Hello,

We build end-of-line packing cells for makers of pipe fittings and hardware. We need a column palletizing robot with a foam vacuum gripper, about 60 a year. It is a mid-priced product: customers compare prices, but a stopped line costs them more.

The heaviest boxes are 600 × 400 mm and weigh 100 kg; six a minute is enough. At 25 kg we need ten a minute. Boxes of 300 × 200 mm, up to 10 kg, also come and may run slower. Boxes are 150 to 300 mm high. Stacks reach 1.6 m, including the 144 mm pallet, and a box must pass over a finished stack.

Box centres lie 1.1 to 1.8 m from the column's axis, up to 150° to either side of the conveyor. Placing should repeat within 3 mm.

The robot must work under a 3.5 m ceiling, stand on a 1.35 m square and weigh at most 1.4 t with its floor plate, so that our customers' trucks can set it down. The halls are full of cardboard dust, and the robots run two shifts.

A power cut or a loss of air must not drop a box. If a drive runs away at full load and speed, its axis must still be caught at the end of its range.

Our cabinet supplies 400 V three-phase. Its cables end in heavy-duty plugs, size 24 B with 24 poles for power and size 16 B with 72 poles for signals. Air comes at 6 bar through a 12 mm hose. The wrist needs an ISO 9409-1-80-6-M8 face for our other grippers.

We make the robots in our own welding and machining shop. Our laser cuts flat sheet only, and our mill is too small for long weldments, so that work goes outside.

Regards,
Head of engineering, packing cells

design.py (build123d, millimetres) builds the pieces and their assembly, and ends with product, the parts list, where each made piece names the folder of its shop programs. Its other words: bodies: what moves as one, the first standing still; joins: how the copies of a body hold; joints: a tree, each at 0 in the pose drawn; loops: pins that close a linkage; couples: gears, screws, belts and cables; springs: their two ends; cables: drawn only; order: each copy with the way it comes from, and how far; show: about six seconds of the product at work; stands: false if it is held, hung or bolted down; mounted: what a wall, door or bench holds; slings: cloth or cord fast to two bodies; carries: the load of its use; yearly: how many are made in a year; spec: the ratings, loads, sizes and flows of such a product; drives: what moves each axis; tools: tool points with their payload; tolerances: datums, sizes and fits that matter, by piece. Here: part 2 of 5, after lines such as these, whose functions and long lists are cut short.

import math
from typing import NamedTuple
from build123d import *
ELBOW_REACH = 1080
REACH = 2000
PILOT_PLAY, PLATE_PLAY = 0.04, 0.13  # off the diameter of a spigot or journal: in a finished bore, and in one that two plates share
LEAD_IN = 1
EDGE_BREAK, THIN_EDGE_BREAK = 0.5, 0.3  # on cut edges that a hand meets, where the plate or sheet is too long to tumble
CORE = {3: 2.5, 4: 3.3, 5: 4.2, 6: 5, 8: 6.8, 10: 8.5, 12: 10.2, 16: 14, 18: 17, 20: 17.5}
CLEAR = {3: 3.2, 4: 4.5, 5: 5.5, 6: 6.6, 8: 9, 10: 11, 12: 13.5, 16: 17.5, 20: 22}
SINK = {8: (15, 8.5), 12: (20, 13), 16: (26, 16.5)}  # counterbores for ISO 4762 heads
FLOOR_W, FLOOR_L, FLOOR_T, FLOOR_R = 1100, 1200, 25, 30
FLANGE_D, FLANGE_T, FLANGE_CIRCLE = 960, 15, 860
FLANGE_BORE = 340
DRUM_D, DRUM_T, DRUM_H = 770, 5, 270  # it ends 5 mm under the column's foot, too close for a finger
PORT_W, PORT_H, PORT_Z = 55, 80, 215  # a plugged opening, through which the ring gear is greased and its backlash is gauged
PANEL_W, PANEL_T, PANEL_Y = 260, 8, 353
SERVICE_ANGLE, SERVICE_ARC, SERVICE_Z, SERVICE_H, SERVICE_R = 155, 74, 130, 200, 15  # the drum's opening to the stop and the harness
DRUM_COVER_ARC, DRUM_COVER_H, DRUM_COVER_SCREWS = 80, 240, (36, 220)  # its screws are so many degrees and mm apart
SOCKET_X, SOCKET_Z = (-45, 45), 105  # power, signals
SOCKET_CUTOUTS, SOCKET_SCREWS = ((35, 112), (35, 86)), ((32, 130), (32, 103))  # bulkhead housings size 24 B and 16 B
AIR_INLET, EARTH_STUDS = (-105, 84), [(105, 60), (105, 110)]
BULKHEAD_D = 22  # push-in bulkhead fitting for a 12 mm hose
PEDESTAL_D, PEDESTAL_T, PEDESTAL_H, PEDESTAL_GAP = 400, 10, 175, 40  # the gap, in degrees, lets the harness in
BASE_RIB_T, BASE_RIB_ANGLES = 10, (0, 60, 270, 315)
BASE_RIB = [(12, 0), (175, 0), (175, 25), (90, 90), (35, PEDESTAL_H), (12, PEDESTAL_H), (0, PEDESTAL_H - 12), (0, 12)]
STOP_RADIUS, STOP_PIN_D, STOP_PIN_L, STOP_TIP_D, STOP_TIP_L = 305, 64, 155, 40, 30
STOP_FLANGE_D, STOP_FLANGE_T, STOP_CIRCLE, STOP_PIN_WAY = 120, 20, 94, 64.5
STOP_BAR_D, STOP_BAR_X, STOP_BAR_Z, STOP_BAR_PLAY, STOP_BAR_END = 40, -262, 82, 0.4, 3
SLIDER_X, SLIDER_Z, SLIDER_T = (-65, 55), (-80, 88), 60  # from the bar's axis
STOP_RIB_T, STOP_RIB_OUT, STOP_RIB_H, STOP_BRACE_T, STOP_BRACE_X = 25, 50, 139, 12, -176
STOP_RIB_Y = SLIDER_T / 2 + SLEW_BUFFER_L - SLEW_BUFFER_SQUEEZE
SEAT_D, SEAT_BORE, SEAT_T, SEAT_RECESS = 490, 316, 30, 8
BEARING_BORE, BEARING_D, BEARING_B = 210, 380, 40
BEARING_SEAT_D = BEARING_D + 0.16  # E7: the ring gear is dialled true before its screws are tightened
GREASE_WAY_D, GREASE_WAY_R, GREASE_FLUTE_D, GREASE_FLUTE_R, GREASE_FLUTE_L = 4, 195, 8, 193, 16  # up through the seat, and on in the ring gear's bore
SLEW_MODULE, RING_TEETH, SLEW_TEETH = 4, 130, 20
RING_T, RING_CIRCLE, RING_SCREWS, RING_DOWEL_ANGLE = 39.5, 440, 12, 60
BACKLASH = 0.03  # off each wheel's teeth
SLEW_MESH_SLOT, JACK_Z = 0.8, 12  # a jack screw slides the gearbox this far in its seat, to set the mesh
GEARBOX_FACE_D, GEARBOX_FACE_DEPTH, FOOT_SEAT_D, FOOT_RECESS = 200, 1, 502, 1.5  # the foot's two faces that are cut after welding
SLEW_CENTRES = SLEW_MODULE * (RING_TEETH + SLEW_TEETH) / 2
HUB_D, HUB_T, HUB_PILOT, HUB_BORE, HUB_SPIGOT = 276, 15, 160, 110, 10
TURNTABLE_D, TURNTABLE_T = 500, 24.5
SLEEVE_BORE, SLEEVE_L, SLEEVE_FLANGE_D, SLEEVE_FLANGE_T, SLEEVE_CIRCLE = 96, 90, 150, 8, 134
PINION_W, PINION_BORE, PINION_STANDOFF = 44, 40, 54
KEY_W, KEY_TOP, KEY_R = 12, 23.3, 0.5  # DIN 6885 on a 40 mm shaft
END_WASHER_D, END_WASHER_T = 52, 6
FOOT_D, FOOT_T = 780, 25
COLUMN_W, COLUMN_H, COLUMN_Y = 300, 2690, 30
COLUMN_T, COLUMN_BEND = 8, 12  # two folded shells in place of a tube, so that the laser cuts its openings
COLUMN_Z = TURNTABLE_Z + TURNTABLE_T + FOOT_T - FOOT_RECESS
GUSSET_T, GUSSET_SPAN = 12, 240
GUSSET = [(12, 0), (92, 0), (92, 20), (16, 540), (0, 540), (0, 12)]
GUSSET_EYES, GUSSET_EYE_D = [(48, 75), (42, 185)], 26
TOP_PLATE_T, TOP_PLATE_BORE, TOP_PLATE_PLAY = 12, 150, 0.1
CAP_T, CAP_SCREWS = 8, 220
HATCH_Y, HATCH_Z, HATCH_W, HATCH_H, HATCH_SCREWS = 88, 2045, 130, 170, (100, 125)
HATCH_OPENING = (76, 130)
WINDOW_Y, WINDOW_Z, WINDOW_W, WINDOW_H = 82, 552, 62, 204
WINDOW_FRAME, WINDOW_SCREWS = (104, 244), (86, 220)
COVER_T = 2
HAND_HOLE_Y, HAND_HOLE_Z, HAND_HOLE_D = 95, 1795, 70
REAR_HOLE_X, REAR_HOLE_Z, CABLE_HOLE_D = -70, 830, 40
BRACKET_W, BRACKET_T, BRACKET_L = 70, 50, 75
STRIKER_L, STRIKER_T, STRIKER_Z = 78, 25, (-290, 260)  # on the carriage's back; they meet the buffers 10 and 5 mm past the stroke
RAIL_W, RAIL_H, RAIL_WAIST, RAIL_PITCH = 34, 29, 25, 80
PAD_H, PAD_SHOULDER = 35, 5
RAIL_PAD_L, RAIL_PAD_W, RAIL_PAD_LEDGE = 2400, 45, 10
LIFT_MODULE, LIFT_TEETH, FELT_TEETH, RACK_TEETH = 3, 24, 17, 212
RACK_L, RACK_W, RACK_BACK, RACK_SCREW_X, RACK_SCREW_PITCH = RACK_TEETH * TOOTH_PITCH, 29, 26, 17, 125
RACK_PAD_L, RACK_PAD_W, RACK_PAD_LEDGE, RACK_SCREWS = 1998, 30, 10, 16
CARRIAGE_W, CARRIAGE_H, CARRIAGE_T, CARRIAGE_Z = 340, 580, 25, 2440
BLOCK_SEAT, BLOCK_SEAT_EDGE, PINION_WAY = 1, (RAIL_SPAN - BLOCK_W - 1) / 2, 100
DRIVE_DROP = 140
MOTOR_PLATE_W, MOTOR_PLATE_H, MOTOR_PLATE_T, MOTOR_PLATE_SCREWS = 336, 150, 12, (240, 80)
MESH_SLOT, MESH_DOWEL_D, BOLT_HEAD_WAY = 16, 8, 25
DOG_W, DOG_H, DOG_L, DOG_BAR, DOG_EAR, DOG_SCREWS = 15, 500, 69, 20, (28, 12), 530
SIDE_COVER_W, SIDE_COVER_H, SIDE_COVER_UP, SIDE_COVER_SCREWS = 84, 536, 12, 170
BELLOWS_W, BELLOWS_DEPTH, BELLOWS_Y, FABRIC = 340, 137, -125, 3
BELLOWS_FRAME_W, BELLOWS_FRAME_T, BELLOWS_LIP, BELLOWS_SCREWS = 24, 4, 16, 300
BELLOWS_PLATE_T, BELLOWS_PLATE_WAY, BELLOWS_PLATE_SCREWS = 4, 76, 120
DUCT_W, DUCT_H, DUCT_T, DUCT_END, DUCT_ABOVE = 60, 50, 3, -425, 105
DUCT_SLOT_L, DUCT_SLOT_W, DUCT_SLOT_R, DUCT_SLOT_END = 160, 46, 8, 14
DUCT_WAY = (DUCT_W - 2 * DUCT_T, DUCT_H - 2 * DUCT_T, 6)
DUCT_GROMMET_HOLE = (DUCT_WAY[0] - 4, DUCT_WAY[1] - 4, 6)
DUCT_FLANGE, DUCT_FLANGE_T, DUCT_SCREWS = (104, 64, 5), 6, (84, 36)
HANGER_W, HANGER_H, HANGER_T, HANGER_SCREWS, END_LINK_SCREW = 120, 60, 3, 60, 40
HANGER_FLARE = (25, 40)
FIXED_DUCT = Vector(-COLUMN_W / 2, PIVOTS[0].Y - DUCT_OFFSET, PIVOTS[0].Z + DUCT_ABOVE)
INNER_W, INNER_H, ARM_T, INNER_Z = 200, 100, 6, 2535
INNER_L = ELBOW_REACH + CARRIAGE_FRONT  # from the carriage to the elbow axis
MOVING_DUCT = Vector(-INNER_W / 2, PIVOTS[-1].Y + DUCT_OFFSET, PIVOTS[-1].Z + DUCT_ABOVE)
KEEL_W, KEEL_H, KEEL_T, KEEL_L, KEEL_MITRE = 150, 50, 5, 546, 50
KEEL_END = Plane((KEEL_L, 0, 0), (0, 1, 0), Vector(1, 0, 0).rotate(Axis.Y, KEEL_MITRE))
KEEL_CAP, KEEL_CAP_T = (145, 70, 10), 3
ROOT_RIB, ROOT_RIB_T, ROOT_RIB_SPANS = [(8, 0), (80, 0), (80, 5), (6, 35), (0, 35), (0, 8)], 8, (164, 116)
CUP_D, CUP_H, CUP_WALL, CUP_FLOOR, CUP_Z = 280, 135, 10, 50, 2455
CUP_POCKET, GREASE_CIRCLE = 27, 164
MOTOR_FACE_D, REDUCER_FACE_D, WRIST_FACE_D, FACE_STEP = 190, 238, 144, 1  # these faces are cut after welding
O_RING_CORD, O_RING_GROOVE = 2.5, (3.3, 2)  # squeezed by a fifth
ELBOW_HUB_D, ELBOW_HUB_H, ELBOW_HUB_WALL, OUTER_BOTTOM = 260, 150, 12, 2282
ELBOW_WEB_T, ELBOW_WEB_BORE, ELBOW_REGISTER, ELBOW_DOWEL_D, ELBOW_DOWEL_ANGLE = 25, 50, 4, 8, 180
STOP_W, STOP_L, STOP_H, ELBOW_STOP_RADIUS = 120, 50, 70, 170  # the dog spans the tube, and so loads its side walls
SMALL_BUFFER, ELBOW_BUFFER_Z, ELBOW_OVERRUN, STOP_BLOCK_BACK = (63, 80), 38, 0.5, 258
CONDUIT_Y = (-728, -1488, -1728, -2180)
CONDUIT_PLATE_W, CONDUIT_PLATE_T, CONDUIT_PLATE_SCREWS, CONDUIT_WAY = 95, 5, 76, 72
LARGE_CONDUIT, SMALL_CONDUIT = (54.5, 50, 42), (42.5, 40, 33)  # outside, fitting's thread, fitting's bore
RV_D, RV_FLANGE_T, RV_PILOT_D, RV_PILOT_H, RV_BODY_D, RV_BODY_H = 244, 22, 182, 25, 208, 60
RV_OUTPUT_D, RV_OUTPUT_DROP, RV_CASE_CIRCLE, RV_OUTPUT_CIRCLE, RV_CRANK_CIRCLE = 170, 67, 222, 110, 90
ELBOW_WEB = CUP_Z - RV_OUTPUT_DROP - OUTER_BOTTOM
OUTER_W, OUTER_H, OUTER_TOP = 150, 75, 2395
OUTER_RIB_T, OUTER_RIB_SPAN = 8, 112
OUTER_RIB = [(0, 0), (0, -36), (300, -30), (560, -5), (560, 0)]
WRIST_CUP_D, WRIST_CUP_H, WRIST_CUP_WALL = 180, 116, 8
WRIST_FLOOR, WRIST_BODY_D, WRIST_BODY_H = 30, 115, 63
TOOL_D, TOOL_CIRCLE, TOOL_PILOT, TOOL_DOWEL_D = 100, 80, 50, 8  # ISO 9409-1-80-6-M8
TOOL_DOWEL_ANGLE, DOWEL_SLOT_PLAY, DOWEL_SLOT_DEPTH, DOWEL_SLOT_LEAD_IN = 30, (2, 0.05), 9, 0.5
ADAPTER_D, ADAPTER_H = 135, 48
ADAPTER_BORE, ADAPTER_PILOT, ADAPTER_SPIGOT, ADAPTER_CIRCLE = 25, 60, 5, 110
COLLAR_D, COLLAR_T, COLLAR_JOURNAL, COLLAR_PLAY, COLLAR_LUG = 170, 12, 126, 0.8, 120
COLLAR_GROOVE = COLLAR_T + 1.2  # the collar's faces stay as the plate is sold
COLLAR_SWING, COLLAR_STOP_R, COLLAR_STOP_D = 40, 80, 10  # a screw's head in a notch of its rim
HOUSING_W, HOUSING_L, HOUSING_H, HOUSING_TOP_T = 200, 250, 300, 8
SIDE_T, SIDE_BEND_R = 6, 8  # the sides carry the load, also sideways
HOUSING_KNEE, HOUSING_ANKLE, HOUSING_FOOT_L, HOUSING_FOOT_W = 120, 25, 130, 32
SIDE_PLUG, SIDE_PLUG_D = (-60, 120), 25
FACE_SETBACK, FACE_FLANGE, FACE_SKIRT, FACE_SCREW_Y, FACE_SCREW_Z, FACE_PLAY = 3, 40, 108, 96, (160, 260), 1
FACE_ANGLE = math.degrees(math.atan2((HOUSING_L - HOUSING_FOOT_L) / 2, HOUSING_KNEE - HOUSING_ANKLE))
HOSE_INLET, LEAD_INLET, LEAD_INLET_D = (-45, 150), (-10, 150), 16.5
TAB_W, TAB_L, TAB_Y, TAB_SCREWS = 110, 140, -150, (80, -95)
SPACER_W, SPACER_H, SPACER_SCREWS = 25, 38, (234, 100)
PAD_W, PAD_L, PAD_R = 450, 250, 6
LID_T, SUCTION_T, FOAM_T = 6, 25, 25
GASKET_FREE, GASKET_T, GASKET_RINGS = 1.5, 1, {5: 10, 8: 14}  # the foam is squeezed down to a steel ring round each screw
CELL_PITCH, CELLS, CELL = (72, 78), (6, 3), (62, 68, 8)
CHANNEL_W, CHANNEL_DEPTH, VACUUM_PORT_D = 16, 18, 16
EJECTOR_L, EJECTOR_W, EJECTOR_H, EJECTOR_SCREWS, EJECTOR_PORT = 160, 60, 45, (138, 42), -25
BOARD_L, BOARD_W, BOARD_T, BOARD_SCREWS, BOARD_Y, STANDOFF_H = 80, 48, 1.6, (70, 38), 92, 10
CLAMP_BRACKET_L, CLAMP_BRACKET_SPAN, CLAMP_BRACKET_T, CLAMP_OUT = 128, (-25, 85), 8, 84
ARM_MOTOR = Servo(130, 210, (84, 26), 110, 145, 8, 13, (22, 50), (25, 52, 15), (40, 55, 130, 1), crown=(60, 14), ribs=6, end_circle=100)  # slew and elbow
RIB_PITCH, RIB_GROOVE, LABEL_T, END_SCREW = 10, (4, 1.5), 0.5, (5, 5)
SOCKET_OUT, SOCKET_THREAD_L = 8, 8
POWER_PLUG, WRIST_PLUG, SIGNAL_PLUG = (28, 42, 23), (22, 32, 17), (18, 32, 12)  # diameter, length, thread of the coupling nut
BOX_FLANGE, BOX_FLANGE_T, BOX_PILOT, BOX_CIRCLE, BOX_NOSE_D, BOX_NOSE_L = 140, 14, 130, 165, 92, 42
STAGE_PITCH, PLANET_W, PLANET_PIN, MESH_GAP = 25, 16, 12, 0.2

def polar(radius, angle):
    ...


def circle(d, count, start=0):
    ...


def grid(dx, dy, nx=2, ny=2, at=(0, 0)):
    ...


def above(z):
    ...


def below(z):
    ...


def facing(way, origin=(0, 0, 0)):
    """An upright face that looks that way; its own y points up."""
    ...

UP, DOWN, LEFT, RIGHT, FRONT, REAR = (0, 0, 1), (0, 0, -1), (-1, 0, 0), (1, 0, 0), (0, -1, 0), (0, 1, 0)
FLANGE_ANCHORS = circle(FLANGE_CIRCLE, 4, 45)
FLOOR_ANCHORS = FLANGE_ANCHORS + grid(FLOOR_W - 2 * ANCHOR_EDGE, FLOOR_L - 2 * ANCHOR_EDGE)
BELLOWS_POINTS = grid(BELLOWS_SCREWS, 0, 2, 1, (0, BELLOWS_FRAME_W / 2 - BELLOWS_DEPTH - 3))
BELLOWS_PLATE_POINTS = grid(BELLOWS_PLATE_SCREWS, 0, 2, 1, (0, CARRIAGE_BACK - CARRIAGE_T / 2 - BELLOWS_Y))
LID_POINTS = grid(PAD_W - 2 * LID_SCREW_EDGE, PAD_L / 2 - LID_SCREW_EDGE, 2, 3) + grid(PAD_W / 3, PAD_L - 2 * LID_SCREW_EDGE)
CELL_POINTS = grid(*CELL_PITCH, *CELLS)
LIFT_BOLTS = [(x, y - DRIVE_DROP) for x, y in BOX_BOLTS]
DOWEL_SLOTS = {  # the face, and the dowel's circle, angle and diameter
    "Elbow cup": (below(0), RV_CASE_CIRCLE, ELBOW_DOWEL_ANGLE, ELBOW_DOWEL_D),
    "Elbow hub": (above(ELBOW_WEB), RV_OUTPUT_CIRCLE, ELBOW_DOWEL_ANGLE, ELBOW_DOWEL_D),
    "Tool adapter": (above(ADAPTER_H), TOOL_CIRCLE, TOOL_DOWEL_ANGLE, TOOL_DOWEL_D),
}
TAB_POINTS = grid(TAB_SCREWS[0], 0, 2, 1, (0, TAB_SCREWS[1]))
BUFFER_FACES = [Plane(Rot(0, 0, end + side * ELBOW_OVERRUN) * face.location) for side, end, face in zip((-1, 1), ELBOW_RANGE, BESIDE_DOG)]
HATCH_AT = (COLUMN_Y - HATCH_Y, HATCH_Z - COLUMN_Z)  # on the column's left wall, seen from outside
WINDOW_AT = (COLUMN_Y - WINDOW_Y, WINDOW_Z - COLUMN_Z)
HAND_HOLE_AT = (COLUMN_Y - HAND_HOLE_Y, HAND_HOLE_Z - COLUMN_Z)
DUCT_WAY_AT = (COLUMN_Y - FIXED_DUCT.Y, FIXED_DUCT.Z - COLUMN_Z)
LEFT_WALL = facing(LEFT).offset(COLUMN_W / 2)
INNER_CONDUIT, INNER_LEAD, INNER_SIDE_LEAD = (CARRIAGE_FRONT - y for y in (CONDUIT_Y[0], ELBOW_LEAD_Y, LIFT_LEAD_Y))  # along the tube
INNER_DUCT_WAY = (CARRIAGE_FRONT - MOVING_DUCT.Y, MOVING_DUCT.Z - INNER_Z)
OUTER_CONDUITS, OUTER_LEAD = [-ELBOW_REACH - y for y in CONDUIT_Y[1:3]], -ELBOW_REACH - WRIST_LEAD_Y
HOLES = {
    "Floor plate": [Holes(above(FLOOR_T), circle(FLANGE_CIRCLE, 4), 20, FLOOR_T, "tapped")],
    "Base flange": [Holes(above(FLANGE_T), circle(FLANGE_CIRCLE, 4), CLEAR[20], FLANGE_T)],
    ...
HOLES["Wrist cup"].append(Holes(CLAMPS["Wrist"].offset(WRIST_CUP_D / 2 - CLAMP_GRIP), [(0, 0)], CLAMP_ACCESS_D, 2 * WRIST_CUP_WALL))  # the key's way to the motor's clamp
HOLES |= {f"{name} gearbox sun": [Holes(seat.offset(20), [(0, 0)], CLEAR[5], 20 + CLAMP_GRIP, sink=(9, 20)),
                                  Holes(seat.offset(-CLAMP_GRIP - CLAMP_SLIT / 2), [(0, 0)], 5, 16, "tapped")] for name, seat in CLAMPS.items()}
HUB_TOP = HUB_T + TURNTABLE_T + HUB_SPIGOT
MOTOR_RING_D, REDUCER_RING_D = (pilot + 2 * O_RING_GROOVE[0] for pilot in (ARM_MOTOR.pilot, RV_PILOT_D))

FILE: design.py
SECTIONS = {
    "Bearing hub": [(HUB_BORE, -HUB_SPIGOT, LEAD_IN), (BEARING_BORE - PILOT_PLAY, -HUB_SPIGOT, LEAD_IN), (BEARING_BORE - PILOT_PLAY, 0), (HUB_D, 0, 0.5),
                    (HUB_D, HUB_T, 0.5), (HUB_PILOT - PLATE_PLAY, HUB_T), (HUB_PILOT - PLATE_PLAY, HUB_TOP, LEAD_IN), (HUB_BORE, HUB_TOP, LEAD_IN)],
    "Cable sleeve": [(SLEEVE_BORE, -SLEEVE_L, 4), (HUB_BORE - 0.3, -SLEEVE_L, LEAD_IN), (HUB_BORE - 0.3, 0), (SLEEVE_FLANGE_D, 0, 0.5),
                     (SLEEVE_FLANGE_D, SLEEVE_FLANGE_T, LEAD_IN), (SLEEVE_BORE, SLEEVE_FLANGE_T, 4)],
    "Elbow cup": [(REDUCER_RING_D, 0, 0.2), (REDUCER_FACE_D, 0), (REDUCER_FACE_D, FACE_STEP), (CUP_D, FACE_STEP, 2), (CUP_D, CUP_H, 2), (CUP_D - 2 * CUP_WALL, CUP_H, LEAD_IN),
                  (CUP_D - 2 * CUP_WALL, CUP_FLOOR + FACE_STEP), (MOTOR_FACE_D, CUP_FLOOR + FACE_STEP), (MOTOR_FACE_D, CUP_FLOOR),
                  (MOTOR_RING_D, CUP_FLOOR), (MOTOR_RING_D, CUP_FLOOR - O_RING_GROOVE[1]), (ARM_MOTOR.pilot, CUP_FLOOR - O_RING_GROOVE[1], 0.3),
                  (ARM_MOTOR.pilot, CUP_POCKET, 0.5), (RV_PILOT_D, CUP_POCKET), (RV_PILOT_D, O_RING_GROOVE[1], 0.3), (REDUCER_RING_D, O_RING_GROOVE[1])],
    "Elbow hub": [(ELBOW_HUB_D - 2 * ELBOW_HUB_WALL, 0, LEAD_IN), (ELBOW_HUB_D, 0, 0.5), (ELBOW_HUB_D, ELBOW_HUB_H, 2),
                  (ELBOW_HUB_D - 2 * ELBOW_HUB_WALL, ELBOW_HUB_H, LEAD_IN), (ELBOW_HUB_D - 2 * ELBOW_HUB_WALL, ELBOW_WEB + ELBOW_REGISTER),
                  (RV_OUTPUT_D, ELBOW_WEB + ELBOW_REGISTER, LEAD_IN), (RV_OUTPUT_D, ELBOW_WEB), (ELBOW_WEB_BORE, ELBOW_WEB, 0.5),
                  (ELBOW_WEB_BORE, ELBOW_WEB - ELBOW_WEB_T, 0.5), (ELBOW_HUB_D - 2 * ELBOW_HUB_WALL, ELBOW_WEB - ELBOW_WEB_T)],
    "Wrist cup": [(WRIST_BODY_D, 0, LEAD_IN), (WRIST_FACE_D, 0), (WRIST_FACE_D, FACE_STEP), (WRIST_CUP_D, FACE_STEP, 2), (WRIST_CUP_D, WRIST_CUP_H, 2),
                  (WRIST_CUP_D - 2 * WRIST_CUP_WALL, WRIST_CUP_H, LEAD_IN), (WRIST_CUP_D - 2 * WRIST_CUP_WALL, WRIST_FLOOR), (WRIST_BODY_D, WRIST_FLOOR, 0.5)],
    "Tool adapter": [(ADAPTER_BORE, -ADAPTER_SPIGOT, 0.5), (ADAPTER_PILOT - 0.4, -ADAPTER_SPIGOT, LEAD_IN), (ADAPTER_PILOT - 0.4, 0),
                     (COLLAR_JOURNAL, 0, LEAD_IN), (COLLAR_JOURNAL, COLLAR_GROOVE), (ADAPTER_D, COLLAR_GROOVE, 0.5),
                     (ADAPTER_D, ADAPTER_H, 4), (TOOL_PILOT - PILOT_PLAY, ADAPTER_H), (TOOL_PILOT - PILOT_PLAY, ADAPTER_H + ADAPTER_SPIGOT, LEAD_IN),
                     (ADAPTER_BORE, ADAPTER_H + ADAPTER_SPIGOT, 0.5)],
    "Stop pin": [(0, -STOP_PIN_L), (STOP_TIP_D, -STOP_PIN_L, 2), (STOP_TIP_D, STOP_TIP_L - STOP_PIN_L), (STOP_PIN_D, -FOOT_T), (STOP_PIN_D, 0),
                 (STOP_FLANGE_D, 0, 0.5), (STOP_FLANGE_D, STOP_FLANGE_T, 2), (0, STOP_FLANGE_T)],
    "End washer": [(CLEAR[12], 0), (END_WASHER_D, 0, 0.5), (END_WASHER_D, END_WASHER_T, LEAD_IN), (CLEAR[12], END_WASHER_T)],
}
SECTIONS |= {name: [(PINION_BORE, 0, LEAD_IN), (module * (teeth + 2), 0, LEAD_IN), (module * (teeth + 2), PINION_W, LEAD_IN), (PINION_BORE, PINION_W, LEAD_IN)]
             for name, module, teeth in (("Slew pinion", SLEW_MODULE, SLEW_TEETH), ("Lift pinion", LIFT_MODULE, LIFT_TEETH))}


# ======== Features that many pieces share; each works on the part that is being built


def drill(*patterns):
    for h in patterns:
        mouths = [h.face.location * Pos(x, y) for x, y in h.points]
        steps = [(h.d, h.depth)] + [h.sink] * bool(h.sink)
        if h.drilled_depth > h.depth:
            steps.append((CORE[h.d], h.drilled_depth))
        for d, depth in steps:
            with Locations(*mouths):
                Cylinder(d / 2, depth, align=(Align.CENTER, Align.CENTER, Align.MAX), mode=Mode.SUBTRACT)


def boss(d, z0, z1, points=((0, 0),), mode=Mode.ADD):
    with Locations(*[(x, y, (z0 + z1) / 2) for x, y in points]):
        Cylinder(d / 2, abs(z1 - z0), mode=mode)


def bore(d, z0, z1, points=((0, 0),)):
    boss(d, z0, z1, points, Mode.SUBTRACT)


def block(xs, ys, zs, mode=Mode.ADD):
    with Locations(tuple(sum(span) / 2 for span in (xs, ys, zs))):
        Box(*(abs(b - a) for a, b in (xs, ys, zs)), mode=mode)


def hexagon(flats, z0, z1, mode=Mode.ADD):
    with BuildSketch(above(z0)) as outline:
        RegularPolygon(flats / 2, 6, major_radius=False)
    extrude(outline.sketch, z1 - z0, mode=mode)


def pierce(d, points=((0, 0),)):
    with Locations(*points):
        Circle(d / 2, mode=Mode.SUBTRACT)


def rim_edges(plate, *ways):
    """The outer edges of a plate's faces that look those ways."""
    flats = plate.faces().filter_by(Plane.XY)
    return [edge for way in ways for edge in flats.sort_by(Axis((0, 0, 0), way))[-1].outer_wire().edges()]


def mouth_edges(plate, d):
    """The mouths of the holes of one diameter in a plate's top face."""
    return plate.edges().filter_by(GeomType.CIRCLE).filter_by(lambda e: abs(2 * e.radius - d) < 0.01).group_by(Axis.Z)[-1]


def chamfered(section):
    """A half section as (radius, z) corners, with its chamfers cut."""
    corners, out = [Vector(p[0] / 2, p[1]) for p in section], []
    for k, (p, here) in enumerate(zip(section, corners)):
        neighbours = corners[k - 1], corners[(k + 1) % len(corners)]
        out += [here + (n - here).normalized() * p[2] for n in neighbours] if len(p) > 2 else [here]
    return [(p.X, p.Y) for p in out]


def spin(section, mode=Mode.ADD):
    with BuildSketch(Plane.XZ) as half:
        Polygon(*chamfered(section), align=None)
    revolve(half.sketch, Axis.Z, mode=mode)


def box_tube(w, h, wall, x0, x1):
    with BuildSketch(Plane.YZ.offset(x0)) as section:
        RectangleRounded(w, h, 2 * wall)
        RectangleRounded(w - 2 * wall, h - 2 * wall, wall, mode=Mode.SUBTRACT)
    extrude(section.sketch, x1 - x0)


def saddle_tip(d, width):
    """How far from the middle of a round of d a tube ends that is coped for it: half its wall is left square, as the weld's groove."""
    return round(math.sqrt(d**2 - (width - ARM_T) ** 2) / 2)


def gear_outline(module, teeth, backlash=BACKLASH):
    """Involute teeth of 20 degrees; one stands on +x."""
    pitch, pressure = module * teeth / 2, math.radians(20)
    base, root, tip = pitch * math.cos(pressure), pitch - 1.25 * module, pitch + module
    start = max(base, root)

    def half_angle(r):
        roll = math.acos(base / r)
        return math.degrees((math.pi * module / 2 - backlash) / (2 * pitch) + math.tan(pressure) - pressure - math.tan(roll) + roll)

    radii = [start + (tip - start) * (k / 5) ** 1.5 for k in range(6)]
    with BuildSketch() as outline:
        with BuildLine():
            for k in range(teeth):
                mid, step = 360 * k / teeth, 360 / teeth
                for side in (-1, 1):
                    Spline(*[polar(r, mid + side * half_angle(r)) for r in radii])
                    if start > root:
                        Line(polar(root, mid + side * half_angle(start)), polar(start, mid + side * half_angle(start)))
                CenterArc((0, 0), tip, mid - half_angle(tip), 2 * half_angle(tip))
                CenterArc((0, 0), root, mid + half_angle(start), step - 2 * half_angle(start))
        make_face()
        if start > root:
            fillet([v for v in outline.vertices() if math.hypot(v.X, v.Y) < root + 0.01], module / 2)
    return outline.sketch


def flat_rib(outline, thickness, *patterns):
    with BuildPart() as rib:
        with BuildSketch():
            Polygon(*outline, align=None)
        extrude(amount=thickness, dir=UP)
        drill(*patterns)
    return rib.part


def rolled(d, wall, height, gap):
    """A rolled shell that is open by gap degrees toward the rear."""
    with BuildSketch(Plane.XZ.rotated((0, 0, 90 + gap / 2))) as strip:
        with Locations(((d - wall) / 2, height / 2)):
            Rectangle(wall, height)
    revolve(strip.sketch, Axis.Z, 360 - gap)


# ======== Base

DRUM_GAP = 2 * math.degrees(math.asin(PANEL_W / (DRUM_D - 2 * DRUM_T)))


def make_floor_plate():
    with BuildPart() as plate:
        with BuildSketch():
            RectangleRounded(FLOOR_W, FLOOR_L, FLOOR_R)
            pierce(CLEAR[20], FLOOR_ANCHORS)  # eight M20 floor anchors
        extrude(amount=FLOOR_T)
        chamfer(rim_edges(plate, UP), EDGE_BREAK)
        chamfer(mouth_edges(plate, CLEAR[20]), EDGE_BREAK)
        drill(*HOLES["Floor plate"])
    return plate.part


def make_base_flange():
    with BuildPart() as flange:
        with BuildSketch():
            Circle(FLANGE_D / 2)
            pierce(FLANGE_BORE)
            pierce(CLEAR[20], FLANGE_ANCHORS)
        extrude(amount=FLANGE_T)
        chamfer(rim_edges(flange, UP), EDGE_BREAK)
        chamfer(mouth_edges(flange, CLEAR[20]), EDGE_BREAK)
        drill(*HOLES["Base flange"])
    return flange.part


def make_drum():
    with BuildPart() as opening:
        rolled(DRUM_D + 2 * DRUM_T, 3 * DRUM_T, SERVICE_H, 360 - SERVICE_ARC)
        fillet(opening.edges().sort_by(SortBy.LENGTH)[:4], SERVICE_R)
    with BuildPart() as drum:
        rolled(DRUM_D, DRUM_T, DRUM_H, DRUM_GAP)
        with BuildSketch(facing(FRONT, (0, 0, PORT_Z))):
            SlotOverall(PORT_H, PORT_W, rotation=90)
        extrude(amount=DRUM_D, mode=Mode.SUBTRACT)
        with Locations((0, 0, SERVICE_Z - SERVICE_H / 2)):
            add(opening.part, (0, 0, SERVICE_ANGLE + 90), mode=Mode.SUBTRACT)
        drill(*HOLES["Drum"])
    return drum.part


def make_drum_cover():
    with BuildPart() as cover:
        rolled(DRUM_D + 2 * COVER_T, COVER_T, DRUM_COVER_H, 360 - DRUM_COVER_ARC)
        drill(*HOLES["Drum cover"])
    return cover.part


def make_socket_panel():
    with BuildPart() as panel:
        with BuildSketch():
            Rectangle(PANEL_W, DRUM_H, align=(Align.CENTER, Align.MIN))
            for x, cutout in zip(SOCKET_X, SOCKET_CUTOUTS):
                with Locations((x, SOCKET_Z)):
                    RectangleRounded(*cutout, 3, mode=Mode.SUBTRACT)
            pierce(BULKHEAD_D + 0.5, [AIR_INLET])
        extrude(amount=PANEL_T)
        drill(*HOLES["Socket panel"])
    return panel.part


def make_pedestal():
    with BuildPart() as pedestal:
        rolled(PEDESTAL_D, PEDESTAL_T, PEDESTAL_H, PEDESTAL_GAP)
    return pedestal.part


def make_base_rib():
    return flat_rib(BASE_RIB, BASE_RIB_T)


def pedestal_reach(offset):
    """How far the pedestal's outside reaches along a line that passes its axis at offset."""
    return math.sqrt(PEDESTAL_D**2 / 4 - offset**2)


def make_stop_rib():
    """Its origin lies on the stop bar's axis."""
    toe, foot, top = -STOP_BAR_X - pedestal_reach(STOP_RIB_Y), -STOP_BAR_Z, STOP_RIB_H - STOP_BAR_Z
    with BuildPart() as rib:
        with BuildSketch():
            Polygon((-STOP_RIB_OUT, foot), (toe - 12, foot), (toe, foot + 12), (toe, top), (20 - STOP_RIB_OUT, top), (-STOP_RIB_OUT, top - 20), align=None)
            pierce(STOP_BAR_D + STOP_BAR_PLAY)
        extrude(amount=STOP_RIB_T)
        drill(*HOLES["Stop rib"])
    return rib.part


def make_stop_brace():
    """It ties a stop rib back to the pedestal."""
    length = STOP_RIB_Y - pedestal_reach(STOP_BRACE_X)
    return flat_rib([(12, 0), (length - 12, 0), (length, 12), (length, STOP_RIB_H), (0, STOP_RIB_H), (0, 12)], STOP_BRACE_T)


def make_stop_bar():
    with BuildPart() as bar:
        Cylinder(STOP_BAR_D / 2, 2 * (STOP_RIB_Y + STOP_RIB_T + STOP_BAR_END))
        drill(*HOLES["Stop bar"])
    return bar.part


def make_stop_slider():
    """Its flat end runs just over the base's flange, which keeps it upright."""
    with BuildPart() as slider:
        block(SLIDER_X, SLIDER_Z, (0, SLIDER_T))
        register(STOP_BAR_D + STOP_BAR_PLAY, SLIDER_T)
    return slider.part


def make_clamp_bracket():
    with BuildPart() as bracket:
        block((0, CLAMP_BRACKET_L), CLAMP_BRACKET_SPAN, (0, CLAMP_BRACKET_T))
        fillet(bracket.edges().filter_by(Axis.Z).group_by(Axis.X)[-1], 8)
        drill(*HOLES["Clamp bracket"])
    return bracket.part


def make_bearing_seat():
    with BuildPart() as seat:
        spin([(SEAT_BORE, 0), (SEAT_D, 0), (SEAT_D, SEAT_T), (BEARING_SEAT_D, SEAT_T, 0.5), (BEARING_SEAT_D, SEAT_T - SEAT_RECESS),
              (SEAT_BORE, SEAT_T - SEAT_RECESS)])
        drill(*HOLES["Bearing seat"])
    return seat.part


def make_ring_gear():
    with BuildPart() as gear:
        extrude(gear_outline(SLEW_MODULE, RING_TEETH), RING_T, UP)
        bore(BEARING_SEAT_D, 0, RING_T)  # the gear centres on the bearing's outer ring
        chamfer([e for e in gear.edges().filter_by(GeomType.CIRCLE) if e.radius < RING_CIRCLE / 2], LEAD_IN)
        drill(*HOLES["Ring gear"])
        with Locations((0, -GREASE_FLUTE_R, GREASE_FLUTE_L)):  # the drill's point
            Cone(GREASE_FLUTE_D / 2, 0, 0.3 * GREASE_FLUTE_D, align=(Align.CENTER, Align.CENTER, Align.MIN), mode=Mode.SUBTRACT)
    return gear.part


# ======== Turned pieces


def turned(name):
    with BuildPart() as piece:
        spin(SECTIONS[name])
        drill(*HOLES.get(name, ()))
    return piece.part


def dowel_slot(name):
    face, dowel_circle, angle, d = DOWEL_SLOTS[name]
    with BuildSketch(face) as slot:
        with Locations(polar(dowel_circle / 2, angle)):
            SlotOverall(*(d + play for play in DOWEL_SLOT_PLAY), rotation=angle)
    return slot.sketch


def slotted(name):
    """A turned piece that a gearbox's dowel clocks in a radial slot."""
    face = DOWEL_SLOTS[name][0]
    with BuildPart() as piece:
        spin(SECTIONS[name])
        drill(*HOLES[name])
        extrude(dowel_slot(name), DOWEL_SLOT_DEPTH, -face.z_dir, mode=Mode.SUBTRACT)
        chamfer(piece.edges(Select.LAST).group_by(Axis(face.origin, face.z_dir))[-1], DOWEL_SLOT_LEAD_IN)
    return piece.part


def make_bearing_hub():
    return turned("Bearing hub")


def make_cable_sleeve():
    return turned("Cable sleeve")


def make_elbow_cup():
    return slotted("Elbow cup")


def make_elbow_hub():
    return slotted("Elbow hub")


def make_wrist_cup():
    return turned("Wrist cup")


def make_tool_adapter():
    return slotted("Tool adapter")


def make_stop_pin():
    return turned("Stop pin")


def make_end_washer():
    return turned("End washer")


def pinion(name, module, teeth):
    with BuildPart() as wheel:
        spin(SECTIONS[name])
        extrude(gear_outline(module, teeth), PINION_W, UP, mode=Mode.INTERSECT)
        with BuildSketch():
            RectangleRounded(KEY_TOP, KEY_W, KEY_R, align=(Align.MIN, Align.CENTER))
        extrude(amount=PINION_W, mode=Mode.SUBTRACT)
    return wheel.part


def make_slew_pinion():
    return pinion("Slew pinion", SLEW_MODULE, SLEW_TEETH)


def make_lift_pinion():
    return pinion("Lift pinion", LIFT_MODULE, LIFT_TEETH)


# ======== Column


def register(d, thickness):
    """A through bore for a spigot, with a lead-in at each end."""
    bore(d, 0, thickness)
    with Locations(above(0), below(thickness)):
        Cone(d / 2 + LEAD_IN, d / 2, LEAD_IN, align=(Align.CENTER, Align.CENTER, Align.MIN), mode=Mode.SUBTRACT)


def make_turntable():
    with BuildPart() as table:
        boss(TURNTABLE_D, 0, TURNTABLE_T)
        register(HUB_PILOT, TURNTABLE_T)
        drill(*HOLES["Turntable"])
    return table.part


def make_column_foot():
    seat = FOOT_T - GEARBOX_FACE_DEPTH
    with BuildPart() as foot:
        spin([(HUB_PILOT, FOOT_RECESS, LEAD_IN), (FOOT_SEAT_D, FOOT_RECESS), (FOOT_SEAT_D, 0), (FOOT_D, 0, EDGE_BREAK), (FOOT_D, FOOT_T, EDGE_BREAK), (HUB_PILOT, FOOT_T)])
        bore(GEARBOX_FACE_D, seat, FOOT_T, [(0, SLEW_CENTRES)])
        with BuildSketch():
            with Locations((0, SLEW_CENTRES)):
                SlotCenterToCenter(SLEW_MESH_SLOT, BOX_PILOT, rotation=90)
        extrude(amount=FOOT_T, mode=Mode.SUBTRACT)
        chamfer(foot.faces().filter_by(Plane.XY).filter_by_position(Axis.Z, seat - 0.1, seat + 0.1)[0].inner_wires().sort_by(SortBy.LENGTH)[-1].edges(), LEAD_IN)
        bore(STOP_PIN_WAY, 0, FOOT_T, [(STOP_RADIUS, 0)])
        drill(*HOLES["Column foot"])
        chamfer(mouth_edges(foot, SINK[16][0]), EDGE_BREAK)
    return foot.part


def column_half(side):
    with BuildSketch() as section:
        RectangleRounded(COLUMN_W, COLUMN_W, COLUMN_BEND + COLUMN_T)
        RectangleRounded(COLUMN_W - 2 * COLUMN_T, COLUMN_W - 2 * COLUMN_T, COLUMN_BEND, mode=Mode.SUBTRACT)
        with Locations((-side * COLUMN_W / 2, 0)):
            Rectangle(COLUMN_W, COLUMN_W, mode=Mode.SUBTRACT)
    extrude(section.sketch, COLUMN_H)


def left_wall_openings():
    with BuildSketch() as openings:
        for at, size in ((HATCH_AT, (*HATCH_OPENING, 10)), (WINDOW_AT, (WINDOW_W, WINDOW_H, 6)), (DUCT_WAY_AT, DUCT_GROMMET_HOLE)):
            with Locations(at):
                RectangleRounded(*size)
        with Locations(HAND_HOLE_AT):
            Circle(HAND_HOLE_D / 2)
    return openings.sketch


def make_left_column_shell():
    with BuildPart() as shell:
        column_half(-1)
        extrude(LEFT_WALL * left_wall_openings(), -COLUMN_T, mode=Mode.SUBTRACT)
        with BuildSketch(facing(REAR, (REAR_HOLE_X, COLUMN_W / 2, REAR_HOLE_Z - COLUMN_Z))):
            Circle(CABLE_HOLE_D / 2)
        extrude(amount=-COLUMN_T, mode=Mode.SUBTRACT)
        drill(*HOLES["Left column shell"])
    return shell.part


def make_right_column_shell():
    with BuildPart() as shell:
        column_half(1)
    return shell.part


def make_gusset():
    with BuildPart() as gusset:
        with BuildSketch():
            Polygon(*GUSSET, align=None)
            pierce(GUSSET_EYE_D, GUSSET_EYES)
        extrude(amount=GUSSET_T)
        chamfer(gusset.faces().filter_by(Plane.XY).edges(), EDGE_BREAK)
    return gusset.part


def make_column_top_plate():
    width = COLUMN_W - 2 * COLUMN_T - TOP_PLATE_PLAY
    with BuildPart() as plate:
        with BuildSketch():
            RectangleRounded(width, width, COLUMN_BEND + 1)
            pierce(TOP_PLATE_BORE)
        extrude(amount=TOP_PLATE_T)
        drill(*HOLES["Column top plate"])
    return plate.part


def make_column_cap():
    with BuildPart() as cap:
        with BuildSketch() as outline:
            Rectangle(COLUMN_W, COLUMN_W)
            with Locations((0, BELLOWS_Y - COLUMN_Y - BELLOWS_DEPTH)):
                Rectangle(BELLOWS_W, BELLOWS_DEPTH + 10, align=(Align.CENTER, Align.MIN))
            fillet(outline.vertices(), 6)
            pierce(CLEAR[8], grid(CAP_SCREWS, CAP_SCREWS))
        extrude(amount=CAP_T)
        chamfer(rim_edges(cap, UP, DOWN), EDGE_BREAK)
        drill(*HOLES["Column cap"])
    return cap.part


def make_buffer_bracket():
    with BuildPart() as bracket:
        Box(BRACKET_L, BRACKET_W, BRACKET_T, align=(Align.MIN, Align.CENTER, Align.MIN))
        drill(*HOLES["Buffer bracket"])
    return bracket.part


def seat_bar(name, length, width, ledge, shoulder):
    """A bar along x whose seat lies on the +y side of its shoulder."""
    with BuildPart() as bar:
        block((-length / 2, length / 2), (shoulder - ledge, shoulder - ledge + width), (0, PAD_H))
        block((-length / 2, length / 2), (shoulder - ledge, shoulder), (PAD_H, PAD_H + PAD_SHOULDER))
        drill(*HOLES[name])
    return bar.part


def make_rail_pad():
    return seat_bar("Rail pad", RAIL_PAD_L, RAIL_PAD_W, RAIL_PAD_LEDGE, -RAIL_W / 2)


def make_rack_pad():
    return seat_bar("Rack pad", RACK_PAD_L, RACK_PAD_W, RACK_PAD_LEDGE, -RACK_BACK)


def make_hatch_cover():
    with BuildPart() as cover:
        with BuildSketch():
            RectangleRounded(HATCH_W, HATCH_H, 5)
            pierce(CLEAR[5], grid(*HATCH_SCREWS))
        extrude(amount=COVER_T)
    return cover.part


def make_window_frame():
    with BuildPart() as frame:
        with BuildSketch():
            RectangleRounded(*WINDOW_FRAME, 5)
            RectangleRounded(WINDOW_W, WINDOW_H, 3, mode=Mode.SUBTRACT)
            pierce(CLEAR[5], grid(*WINDOW_SCREWS))
        extrude(amount=COVER_T)
    return frame.part


def make_window_flap():
    """A slit rubber sheet that keeps dust out and lets a hand reach the harness."""
    with BuildPart() as flap:
        with BuildSketch():
            RectangleRounded(*WINDOW_FRAME, 5)
            SlotOverall(WINDOW_H - 20, 2, rotation=90, mode=Mode.SUBTRACT)
            pierce(CLEAR[5], grid(*WINDOW_SCREWS))
        extrude(amount=COVER_T)
    return flap.part


def duct(length):
    """Its open end lies at x = 0."""
    with BuildPart() as tube:
        box_tube(DUCT_W, DUCT_H, DUCT_T, 0, length)
        with BuildSketch():
            with Locations((DUCT_SLOT_END + DUCT_SLOT_L / 2, 0)):
                RectangleRounded(DUCT_SLOT_L, DUCT_SLOT_W, DUCT_SLOT_R)
        extrude(amount=-DUCT_H, mode=Mode.SUBTRACT)
    return tube.part


def make_fixed_duct():
    return duct(FIXED_DUCT.X - DUCT_FLANGE_T - DUCT_END)


def make_moving_duct():
    with BuildPart() as tube:
        add(duct(MOVING_DUCT.X - DUCT_FLANGE_T - DUCT_END))
        slot = tube.faces().sort_by(Axis.Z)[0].inner_wires().edges()
        chamfer(slot + tube.edges().group_by(Axis.X)[0], EDGE_BREAK)
    return tube.part


def make_duct_flange():
    with BuildPart() as flange:
        with BuildSketch():
            RectangleRounded(*DUCT_FLANGE)
            RectangleRounded(*DUCT_WAY, mode=Mode.SUBTRACT)
            pierce(CLEAR[6], grid(*DUCT_SCREWS))
        extrude(amount=DUCT_FLANGE_T)
    return flange.part


def make_chain_hanger():
    """Its origin lies level with the chain's last pivot; it flares toward the duct's root."""
    top, half = DUCT_ABOVE - DUCT_H / 2, HANGER_W / 2
    with BuildPart() as hanger:
        with BuildSketch() as outline:
            Polygon((-half, top - HANGER_H), (half, top - HANGER_H), (half, top - HANGER_FLARE[1]), (half + HANGER_FLARE[0], top - HANGER_T),
                    (half + HANGER_FLARE[0], top), (-half, top), align=None)
            fillet(outline.vertices().group_by(Axis.Y)[0], 4)
            pierce(CLEAR[6], grid(HANGER_SCREWS, 0, 2, 1, (0, END_LINK_SCREW)))
        extrude(amount=HANGER_T)
    return hanger.part


# ======== Carriage and arms


def carriage_outline():
    RectangleRounded(CARRIAGE_W, CARRIAGE_H, 4)
    pierce(PINION_WAY, [(0, -DRIVE_DROP)])
    pierce(BOLT_HEAD_WAY, LIFT_BOLTS)


def make_carriage_plate():
    with BuildPart() as plate:
        with BuildSketch():
            carriage_outline()
        extrude(amount=CARRIAGE_T)
        chamfer(rim_edges(plate, UP), EDGE_BREAK)
        for side in (-1, 1):
            block((side * BLOCK_SEAT_EDGE, side * CARRIAGE_W / 2), (-CARRIAGE_H / 2, CARRIAGE_H / 2), (0, BLOCK_SEAT), Mode.SUBTRACT)
        drill(*HOLES["Carriage plate"], *HOLES["Carriage ends"], *HOLES["Carriage sides"])
        chamfer(mouth_edges(plate, SINK[8][0]), EDGE_BREAK)
    return plate.part


def motor_plate_outline():
    RectangleRounded(MOTOR_PLATE_W, MOTOR_PLATE_H, 4)
    with GridLocations(*MOTOR_PLATE_SCREWS, 2, 2):
        SlotOverall(MESH_SLOT, CLEAR[10], mode=Mode.SUBTRACT)  # the slots set the pinion's mesh


def make_motor_plate():
    with BuildPart() as plate:
        with BuildSketch():
            motor_plate_outline()
        extrude(amount=MOTOR_PLATE_T)
        chamfer(rim_edges(plate, UP), EDGE_BREAK)
        register(BOX_PILOT, MOTOR_PLATE_T)
        drill(*HOLES["Motor plate"])
    return plate.part


def make_switch_dog():
    """A long cam that keeps the first sensor covered to the stroke's end. It is a bridge, and the grease tubes pass under it."""
    with BuildPart() as dog:
        with BuildSketch():
            Rectangle(DOG_H, DOG_L, align=(Align.CENTER, Align.MIN))
            Rectangle(DOG_H + 2 * DOG_EAR[0], DOG_EAR[1], align=(Align.CENTER, Align.MIN))
            RectangleRounded(DOG_H - 2 * DOG_BAR, 2 * (DOG_L - DOG_BAR), 10, mode=Mode.SUBTRACT)
        extrude(amount=DOG_W)
        drill(*HOLES["Switch dog"])
    return dog.part


def make_buffer_striker():
    with BuildPart() as striker:
        Box(BRACKET_W, STRIKER_L, STRIKER_T, align=(Align.CENTER, Align.MIN, Align.MIN))
    return striker.part

def make_side_cover():
    with BuildPart() as cover:
        with BuildSketch():
            with Locations((0, (SIDE_COVER_W - CARRIAGE_T) / 2)):
                RectangleRounded(SIDE_COVER_H, SIDE_COVER_W, 3)
            pierce(CLEAR[5], grid(SIDE_COVER_SCREWS, 0, 2, 1))
        extrude(amount=COVER_T)
        chamfer(rim_edges(cover, UP, DOWN), THIN_EDGE_BREAK)
    return cover.part


def bellows_outline(way, lip=0):
    """The U that the bellows cover, open toward the column by way."""
    Rectangle(BELLOWS_W, BELLOWS_DEPTH + lip, align=(Align.CENTER, Align.MAX))
    RectangleRounded(BELLOWS_W - 2 * BELLOWS_FRAME_W, 2 * way, 3, mode=Mode.SUBTRACT)


def make_bellows_plate():
    with BuildPart() as plate:
        with BuildSketch() as outline:
            bellows_outline(BELLOWS_PLATE_WAY)
            fillet(outline.vertices().group_by(Axis.Y)[0], 3)
            pierce(CLEAR[4], BELLOWS_POINTS)
            pierce(CLEAR[6], BELLOWS_PLATE_POINTS)
        extrude(amount=BELLOWS_PLATE_T)
        chamfer(rim_edges(plate, UP, DOWN), THIN_EDGE_BREAK)
    return plate.part


def make_inner_arm_tube():
    with BuildPart() as tube:
        box_tube(INNER_W, INNER_H, ARM_T, 0, INNER_L - saddle_tip(CUP_D, INNER_W))
        bore(CUP_D, -INNER_H, INNER_H, [(INNER_L, 0)])
        bore(CONDUIT_WAY, 0, INNER_H, [(INNER_CONDUIT, 0)])
        bore(CABLE_HOLE_D, 0, INNER_H, [(INNER_LEAD, 0)])
        with BuildSketch(facing(FRONT)):
            with Locations(INNER_DUCT_WAY):
                RectangleRounded(*DUCT_WAY)
        extrude(amount=INNER_W, mode=Mode.SUBTRACT)
        with BuildSketch(facing(REAR, (INNER_SIDE_LEAD, 0, 0))):
            Circle(CABLE_HOLE_D / 2)
        extrude(amount=INNER_W, mode=Mode.SUBTRACT)
        drill(*HOLES["Inner arm tube"])
    return tube.part


def make_keel():
    with BuildPart() as keel:
        box_tube(KEEL_W, KEEL_H, KEEL_T, 0, KEEL_L + KEEL_H)
        split(bisect_by=KEEL_END, keep=Keep.BOTTOM)
    return keel.part


def make_keel_cap():
    with BuildPart() as cap:
        with BuildSketch():
            RectangleRounded(*KEEL_CAP)
        extrude(amount=KEEL_CAP_T)
    return cap.part


def make_root_rib():
    return flat_rib(ROOT_RIB, ROOT_RIB_T)


def make_stop_block():
    """Its origin lies on the elbow's axis."""
    half = SMALL_BUFFER[0] / 2 + 0.5
    front = [tuple(face.from_local_coords((side * half, 0, 0)))[:2] for face in BUFFER_FACES for side in (-1, 1)]
    return flat_rib([*front, (front[-1][0], STOP_BLOCK_BACK), (front[0][0], STOP_BLOCK_BACK)], STOP_H, *HOLES["Stop block"])


def make_stop_dog():
    with BuildPart() as dog:
        Box(STOP_L, STOP_W, STOP_H, align=(Align.CENTER, Align.CENTER, Align.MIN))
    return dog.part


def make_outer_arm_tube():
    with BuildPart() as tube:
        box_tube(OUTER_W, OUTER_H, ARM_T, saddle_tip(ELBOW_HUB_D, OUTER_W), REACH - ELBOW_REACH - saddle_tip(WRIST_CUP_D, OUTER_W))
        bore(ELBOW_HUB_D, -OUTER_H, OUTER_H)
        bore(WRIST_CUP_D, -OUTER_H, OUTER_H, [(REACH - ELBOW_REACH, 0)])
        bore(CONDUIT_WAY, 0, OUTER_H, [(x, 0) for x in OUTER_CONDUITS])
        bore(CABLE_HOLE_D, 0, OUTER_H, [(OUTER_LEAD, 0)])
        drill(*HOLES["Outer arm tube"])
    return tube.part


def make_outer_arm_rib():
    with BuildPart() as rib:
        add(flat_rib(OUTER_RIB, OUTER_RIB_T))
        sloping = rib.edges() - rib.edges().filter_by(Plane.YZ) - rib.edges().filter_by(Axis.X)
        chamfer(sloping, EDGE_BREAK)
    return rib.part


def make_elbow_cover():
    with BuildPart() as cover:
        with BuildSketch():
            Circle(ELBOW_HUB_D / 2 - 0.5)
            pierce(CLEAR[4], HOLES["Elbow hub"][1].points)
        extrude(amount=COVER_T)
    return cover.part


def conduit_plate(conduit):
    with BuildPart() as plate:
        with BuildSketch():
            RectangleRounded(CONDUIT_PLATE_W, CONDUIT_PLATE_W, 5)
            pierce(conduit[1] + 0.5)
            pierce(CLEAR[5], grid(CONDUIT_PLATE_SCREWS, CONDUIT_PLATE_SCREWS))
        extrude(amount=CONDUIT_PLATE_T)
    return plate.part


def make_large_conduit_plate():
    return conduit_plate(LARGE_CONDUIT)


def make_small_conduit_plate():
    return conduit_plate(SMALL_CONDUIT)


# ======== Gripper


def make_gripper_top():
    with BuildPart() as top:
        with BuildSketch():
            Rectangle(HOUSING_W - 2 * SIDE_T, HOUSING_L)
            pierce(ADAPTER_PILOT)
            pierce(CLEAR[8], circle(ADAPTER_CIRCLE, 6, 30))
        extrude(amount=HOUSING_TOP_T)
        drill(*HOLES["Gripper top"])
    return top.part


SIDE_OUTLINE = [(HOUSING_FOOT_L / 2, 0), (HOUSING_FOOT_L / 2, HOUSING_ANKLE), (HOUSING_L / 2, HOUSING_KNEE), (HOUSING_L / 2, HOUSING_H)]


def make_gripper_side():
    """The wrist axis is z, and the foot's underside z = 0."""
    outer = HOUSING_W / 2
    with BuildPart() as side:
        with BuildSketch(Plane.XZ) as section:
            Polygon((outer - SIDE_T, 0), (outer + HOUSING_FOOT_W, 0), (outer + HOUSING_FOOT_W, SIDE_T), (outer, SIDE_T), (outer, HOUSING_H), (outer - SIDE_T, HOUSING_H), align=None)
            fillet(section.vertices().sort_by_distance((outer, SIDE_T, 0))[0], SIDE_BEND_R)
            fillet(section.vertices().sort_by_distance((outer - SIDE_T, 0, 0))[0], SIDE_BEND_R + SIDE_T)
        extrude(amount=HOUSING_L, both=True)
        with BuildSketch(Plane.YZ):
            Polygon(*SIDE_OUTLINE, *[(-y, z) for y, z in reversed(SIDE_OUTLINE)], align=None)
            pierce(SIDE_PLUG_D, [SIDE_PLUG])
        extrude(amount=HOUSING_W, mode=Mode.INTERSECT)
        drill(*HOLES["Gripper side"])
    return side.part


FACE_Y = FACE_SETBACK - HOUSING_L / 2
FACE_HALF = HOUSING_W / 2 - SIDE_T
FACE_TOP, FACE_KNEE, FACE_FLANGE_Z = HOUSING_H - HOUSING_TOP_T - 6, HOUSING_KNEE + 2, HOUSING_KNEE + 22


def make_gripper_cover():
    """Front and rear of the housing: two flanges, and a skirt that follows the sides' taper."""
    with BuildPart() as cover:
        with BuildSketch(above(FACE_FLANGE_Z)) as channel:
            with Locations((0, FACE_Y + FACE_FLANGE)):
                RectangleRounded(2 * FACE_HALF, 2 * FACE_FLANGE, 2 * COVER_T)
                RectangleRounded(2 * (FACE_HALF - COVER_T), 2 * (FACE_FLANGE - COVER_T), COVER_T, mode=Mode.SUBTRACT)
                Rectangle(HOUSING_W, HOUSING_W, align=(Align.CENTER, Align.MIN), mode=Mode.SUBTRACT)
        extrude(amount=FACE_TOP - FACE_FLANGE_Z)
        half = FACE_HALF - 2 * COVER_T - FACE_PLAY
        block((-half, half), (FACE_Y, FACE_Y + COVER_T), (FACE_KNEE, FACE_FLANGE_Z))
        edge, knee = cover.faces().sort_by(Axis.Z)[0], Axis((0, FACE_Y + 2 * COVER_T, FACE_KNEE), RIGHT)
        revolve(edge, knee, FACE_ANGLE)
        extrude(edge.rotate(knee, FACE_ANGLE), FACE_SKIRT)
        with BuildSketch(facing(FRONT)):
            for d, at in ((BULKHEAD_D + 0.5, HOSE_INLET), (LEAD_INLET_D, LEAD_INLET)):  # at the rear they let the ejector's air out
                with Locations(at):
                    Circle(d / 2)
        extrude(amount=HOUSING_L, mode=Mode.SUBTRACT)
        drill(*HOLES["Gripper cover"])
    return cover.part


def make_conduit_collar():
    notch = COLLAR_SWING + math.degrees(math.asin(COLLAR_STOP_D / 2 / COLLAR_STOP_R))
    with BuildPart() as collar:
        with BuildSketch():
            Circle(COLLAR_D / 2)
            Polygon((0, 0), polar(COLLAR_D, 90 - notch), polar(COLLAR_D, 90 + notch), align=None, mode=Mode.SUBTRACT)
            Circle(COLLAR_STOP_R - COLLAR_STOP_D / 2 - 1)
            with Locations((0, -COLLAR_LUG / 2)):
                RectangleRounded(TAB_W, COLLAR_LUG, 5)
            pierce(COLLAR_JOURNAL + COLLAR_PLAY)
        extrude(amount=COLLAR_T)
        drill(*HOLES["Conduit collar"])
    return collar.part


def make_conduit_tab():
    with BuildPart() as tab:
        with BuildSketch():
            with Locations((0, TAB_Y)):
                RectangleRounded(TAB_W, TAB_L, 5)
            pierce(SMALL_CONDUIT[1] + 0.5, [(0, CONDUIT_Y[3] + REACH)])
            pierce(CLEAR[6], TAB_POINTS)
        extrude(amount=CONDUIT_PLATE_T)
    return tab.part


def make_spacer():
    with BuildPart() as spacer:
        Box(SPACER_W, HOUSING_FOOT_L, SPACER_H, align=(Align.CENTER, Align.CENTER, Align.MIN))
        drill(*HOLES["Spacer"])
    return spacer.part


def lid_sheet(thickness, holes):
    with BuildPart() as lid:
        with BuildSketch():
            RectangleRounded(PAD_W, PAD_L, PAD_R)
            pierce(VACUUM_PORT_D)
            pierce(holes[5], LID_POINTS + grid(*EJECTOR_SCREWS))
            pierce(holes[8], grid(*SPACER_SCREWS))
        extrude(amount=thickness)
    return lid.part


def make_suction_lid():
    with BuildPart() as lid:
        add(lid_sheet(LID_T, CLEAR))
        chamfer(rim_edges(lid, UP), EDGE_BREAK)
    return lid.part


def make_lid_gasket():
    return lid_sheet(GASKET_FREE, {screw: d + 0.5 for screw, d in GASKET_RINGS.items()})


def make_suction_plate():
    with BuildPart() as plate:
        with BuildSketch():
            RectangleRounded(PAD_W, PAD_L, PAD_R)
        extrude(amount=SUCTION_T)
        chamfer(rim_edges(plate, UP, DOWN), EDGE_BREAK)
        with BuildSketch(above(SUCTION_T)):  # the channels lead the vacuum to a valve over each cell
            SlotCenterToCenter((CELLS[1] - 1) * CELL_PITCH[1], CHANNEL_W, rotation=90)
            with GridLocations(0, CELL_PITCH[1], 1, CELLS[1]):
                SlotCenterToCenter((CELLS[0] - 1) * CELL_PITCH[0], CHANNEL_W)
        extrude(amount=-CHANNEL_DEPTH, mode=Mode.SUBTRACT)
        drill(*HOLES["Suction plate"])
    return plate.part


def make_foam_pad():
    with BuildPart() as pad:
        with BuildSketch():
            RectangleRounded(PAD_W, PAD_L, PAD_R)
            with Locations(*CELL_POINTS):
                RectangleRounded(*CELL, mode=Mode.SUBTRACT)
        extrude(amount=FOAM_T)
    return pad.part


def make_valve_board():
    with BuildPart() as board:
        with BuildSketch():
            Rectangle(BOARD_L, BOARD_W)
            pierce(CLEAR[3], grid(*BOARD_SCREWS))
        extrude(amount=BOARD_T)
    return board.part


# ======== Bought: servo motors


def servo_case(m):
    notch, room = m.circle / math.sqrt(8) - 1.25 * m.screw, 0.86 * m.frame
    journal, seat, width = m.bearing
    square, top = m.brake_z + 4 if m.rear else m.length, m.length + m.cap[1]
    with BuildPart() as case:
        with BuildSketch():
            RectangleRounded(m.frame, m.frame, m.frame / 10)
            pierce(CLEAR[m.screw], circle(m.circle, 4, 45))
        extrude(amount=m.flange)
        with BuildSketch(above(m.flange)) as section:  # the corners are hollowed for the key
            Rectangle(m.frame, 2 * notch)
            Rectangle(2 * notch, m.frame)
            fillet(section.vertices().sort_by_distance((0, 0, 0))[:4], m.frame / 14)
            fillet(section.vertices().sort_by_distance((0, 0, 0))[-8:], m.frame / 25)
        extrude(amount=square - m.flange)
        if m.ribs:
            with BuildSketch(above(2 * m.flange)):
                with PolarLocations(m.frame / 2, 4):
                    with GridLocations(0, RIB_PITCH, 1, m.ribs + 1):
                        Rectangle(2 * RIB_GROOVE[1], RIB_GROOVE[0])
            extrude(amount=square - 3 * m.flange, mode=Mode.SUBTRACT)
        if m.rear:
            spin([(0, square), (m.rear, square), (m.rear, m.length, 3), (0, m.length)])
        spin([(0, m.length), (m.cap[0], m.length), (m.cap[0], top, 6), (0, top)])
        if m.crown:
            spin([(0, top), (m.crown[0], top), (m.crown[0], top + m.crown[1], 3), (0, top + m.crown[1])])
        if m.end_circle:
            bore(END_SCREW[0], m.length - END_SCREW[1], m.length, circle(m.end_circle, 4, 45))
        spin([(0, 0), (0, -5), (m.pilot - PILOT_PLAY, -5, 0.5), (m.pilot - PILOT_PLAY, 0)])
        for z, (d, _, nut) in zip(m.socket_z, (power_plug_size(m), SIGNAL_PLUG)):
            with BuildSketch(facing(RIGHT, (m.frame / 2 - 4, 0, z))):
                RectangleRounded(d + 6, d + 6, 3)
            extrude(amount=SOCKET_OUT + 4)
            with BuildSketch(facing(RIGHT, (m.frame / 2 + SOCKET_OUT, 0, z))):
                Circle(nut / 2)
            extrude(amount=SOCKET_THREAD_L)
        bore(journal + 1, -5, m.length)
        bore(room, m.bearing_z[0] + width, m.bearing_z[1])
        bore(room, m.brake_z, m.length - 6)
        bore(m.cap[0] - 10, m.length, m.length + m.cap[1] - 5)
        for z in m.bearing_z:
            bore(seat, z, z + width)
    return case.part


def power_plug_size(m):
    return POWER_PLUG if m.frame > 100 else WRIST_PLUG


def iron_span(m):
    return m.bearing_z[0] + m.bearing[2] + m.frame / 10, m.bearing_z[1] - m.frame / 10


def servo_stator(m):
    low, high = iron_span(m)
    with BuildPart() as stator:
        boss(0.86 * m.frame, low, high)
        boss(0.78 * m.frame, low - m.frame / 13, high + m.frame / 13)  # the windings' heads
        bore(m.frame / 2 + 1, 0, m.length)
    return stator.part


def servo_rotor(m):
    with BuildPart() as rotor:
        spin([(0, -5), (0, -m.shaft[1]), (m.shaft[0], -m.shaft[1], LEAD_IN), (m.shaft[0], -5)])
        block((0, m.shaft[0] / 2 + m.key[1]), (-m.key[0] / 2, m.key[0] / 2), (3 - m.shaft[1], -10))
        boss(m.bearing[0] - PILOT_PLAY, -5, m.length)
        boss(m.frame / 2, *iron_span(m))
        boss(9, m.length, m.length + 10)
        bore(m.screw, *m.centre_hole)
    return rotor.part


def servo_brake(m):
    d, h, hole = 0.8 * m.frame, 0.3 * m.frame, m.bearing[0] + 1
    with BuildPart() as brake:  # from below: counter plate, lining, armature and magnet
        spin([(hole, 0), (d, 0), (d, 0.12 * h), (0.8 * d, 0.12 * h), (0.8 * d, 0.3 * h), (d, 0.3 * h), (d, h, 1), (hole, h)])
    return brake.part


def servo_encoder():
    with BuildPart() as encoder:
        boss(40, 0, 14)
        boss(52, 14, 15.6)  # its board
        bore(9.5, 0, 11)
    return encoder.part


def servo_label(m):
    with BuildPart() as label:
        with BuildSketch():
            RectangleRounded(*m.label[:2], 2)
        extrude(amount=LABEL_T)
    return label.part


def make_lift_motor_eye():
    with BuildPart() as eye:  # DIN 580 M8, from its collar up
        spin([(0, 0), (20, 0), (20, 2.7), (4.5, 6), (0, 6)])
        with Locations((0, 0, 18)):
            Torus(14, 4, rotation=(90, 0, 0))
    return eye.part


def bearing(inside, outside, width):
    a, b = (2 * inside + outside) / 3, (inside + 2 * outside) / 3
    with BuildPart() as rings:
        spin([(inside, 0), (a, 0), (a, 1), (b, 1), (b, 0), (outside, 0), (outside, width), (b, width), (b, width - 1), (a, width - 1), (a, width), (inside, width)])
    return rings.part


def motor_plug(d, length, nut):
    with BuildPart() as plug:
        spin([(nut, 0), (d, 0, 0.5), (d, 0.4 * length, 1), (d - 4, 0.4 * length), (d - 4, 0.8 * length), (d - 9, length), (0, length), (0, 10), (nut, 10)])
    return plug.part


def angled_plug(size, stem, barrel):
    d, _, nut = size
    with BuildPart() as plug:
        spin([(nut, 0), (d, 0, 0.5), (d, stem + d / 2, 1.5), (0, stem + d / 2), (0, 10), (nut, 10)])
        with BuildSketch(facing(REAR, (0, 0, stem))):
            Circle(d / 2 - 2)
        extrude(amount=barrel)
        chamfer(plug.faces().sort_by(Axis.Y)[-1].edges(), 2)
    return plug.part


# ======== Bought: planetary gearboxes


def stage_sizes(ring, ratio):
    """Pitch diameters of a stage's sun and planets, and the circle on which the planets stand."""
    sun = 2 * ring / (ratio - 1)
    return sun, ring - sun / 2, ring + sun / 2


def planet_pins(ring, ratio, z0, z1):
    boss(PLANET_PIN, z0, z1, circle(stage_sizes(ring, ratio)[2], 3))
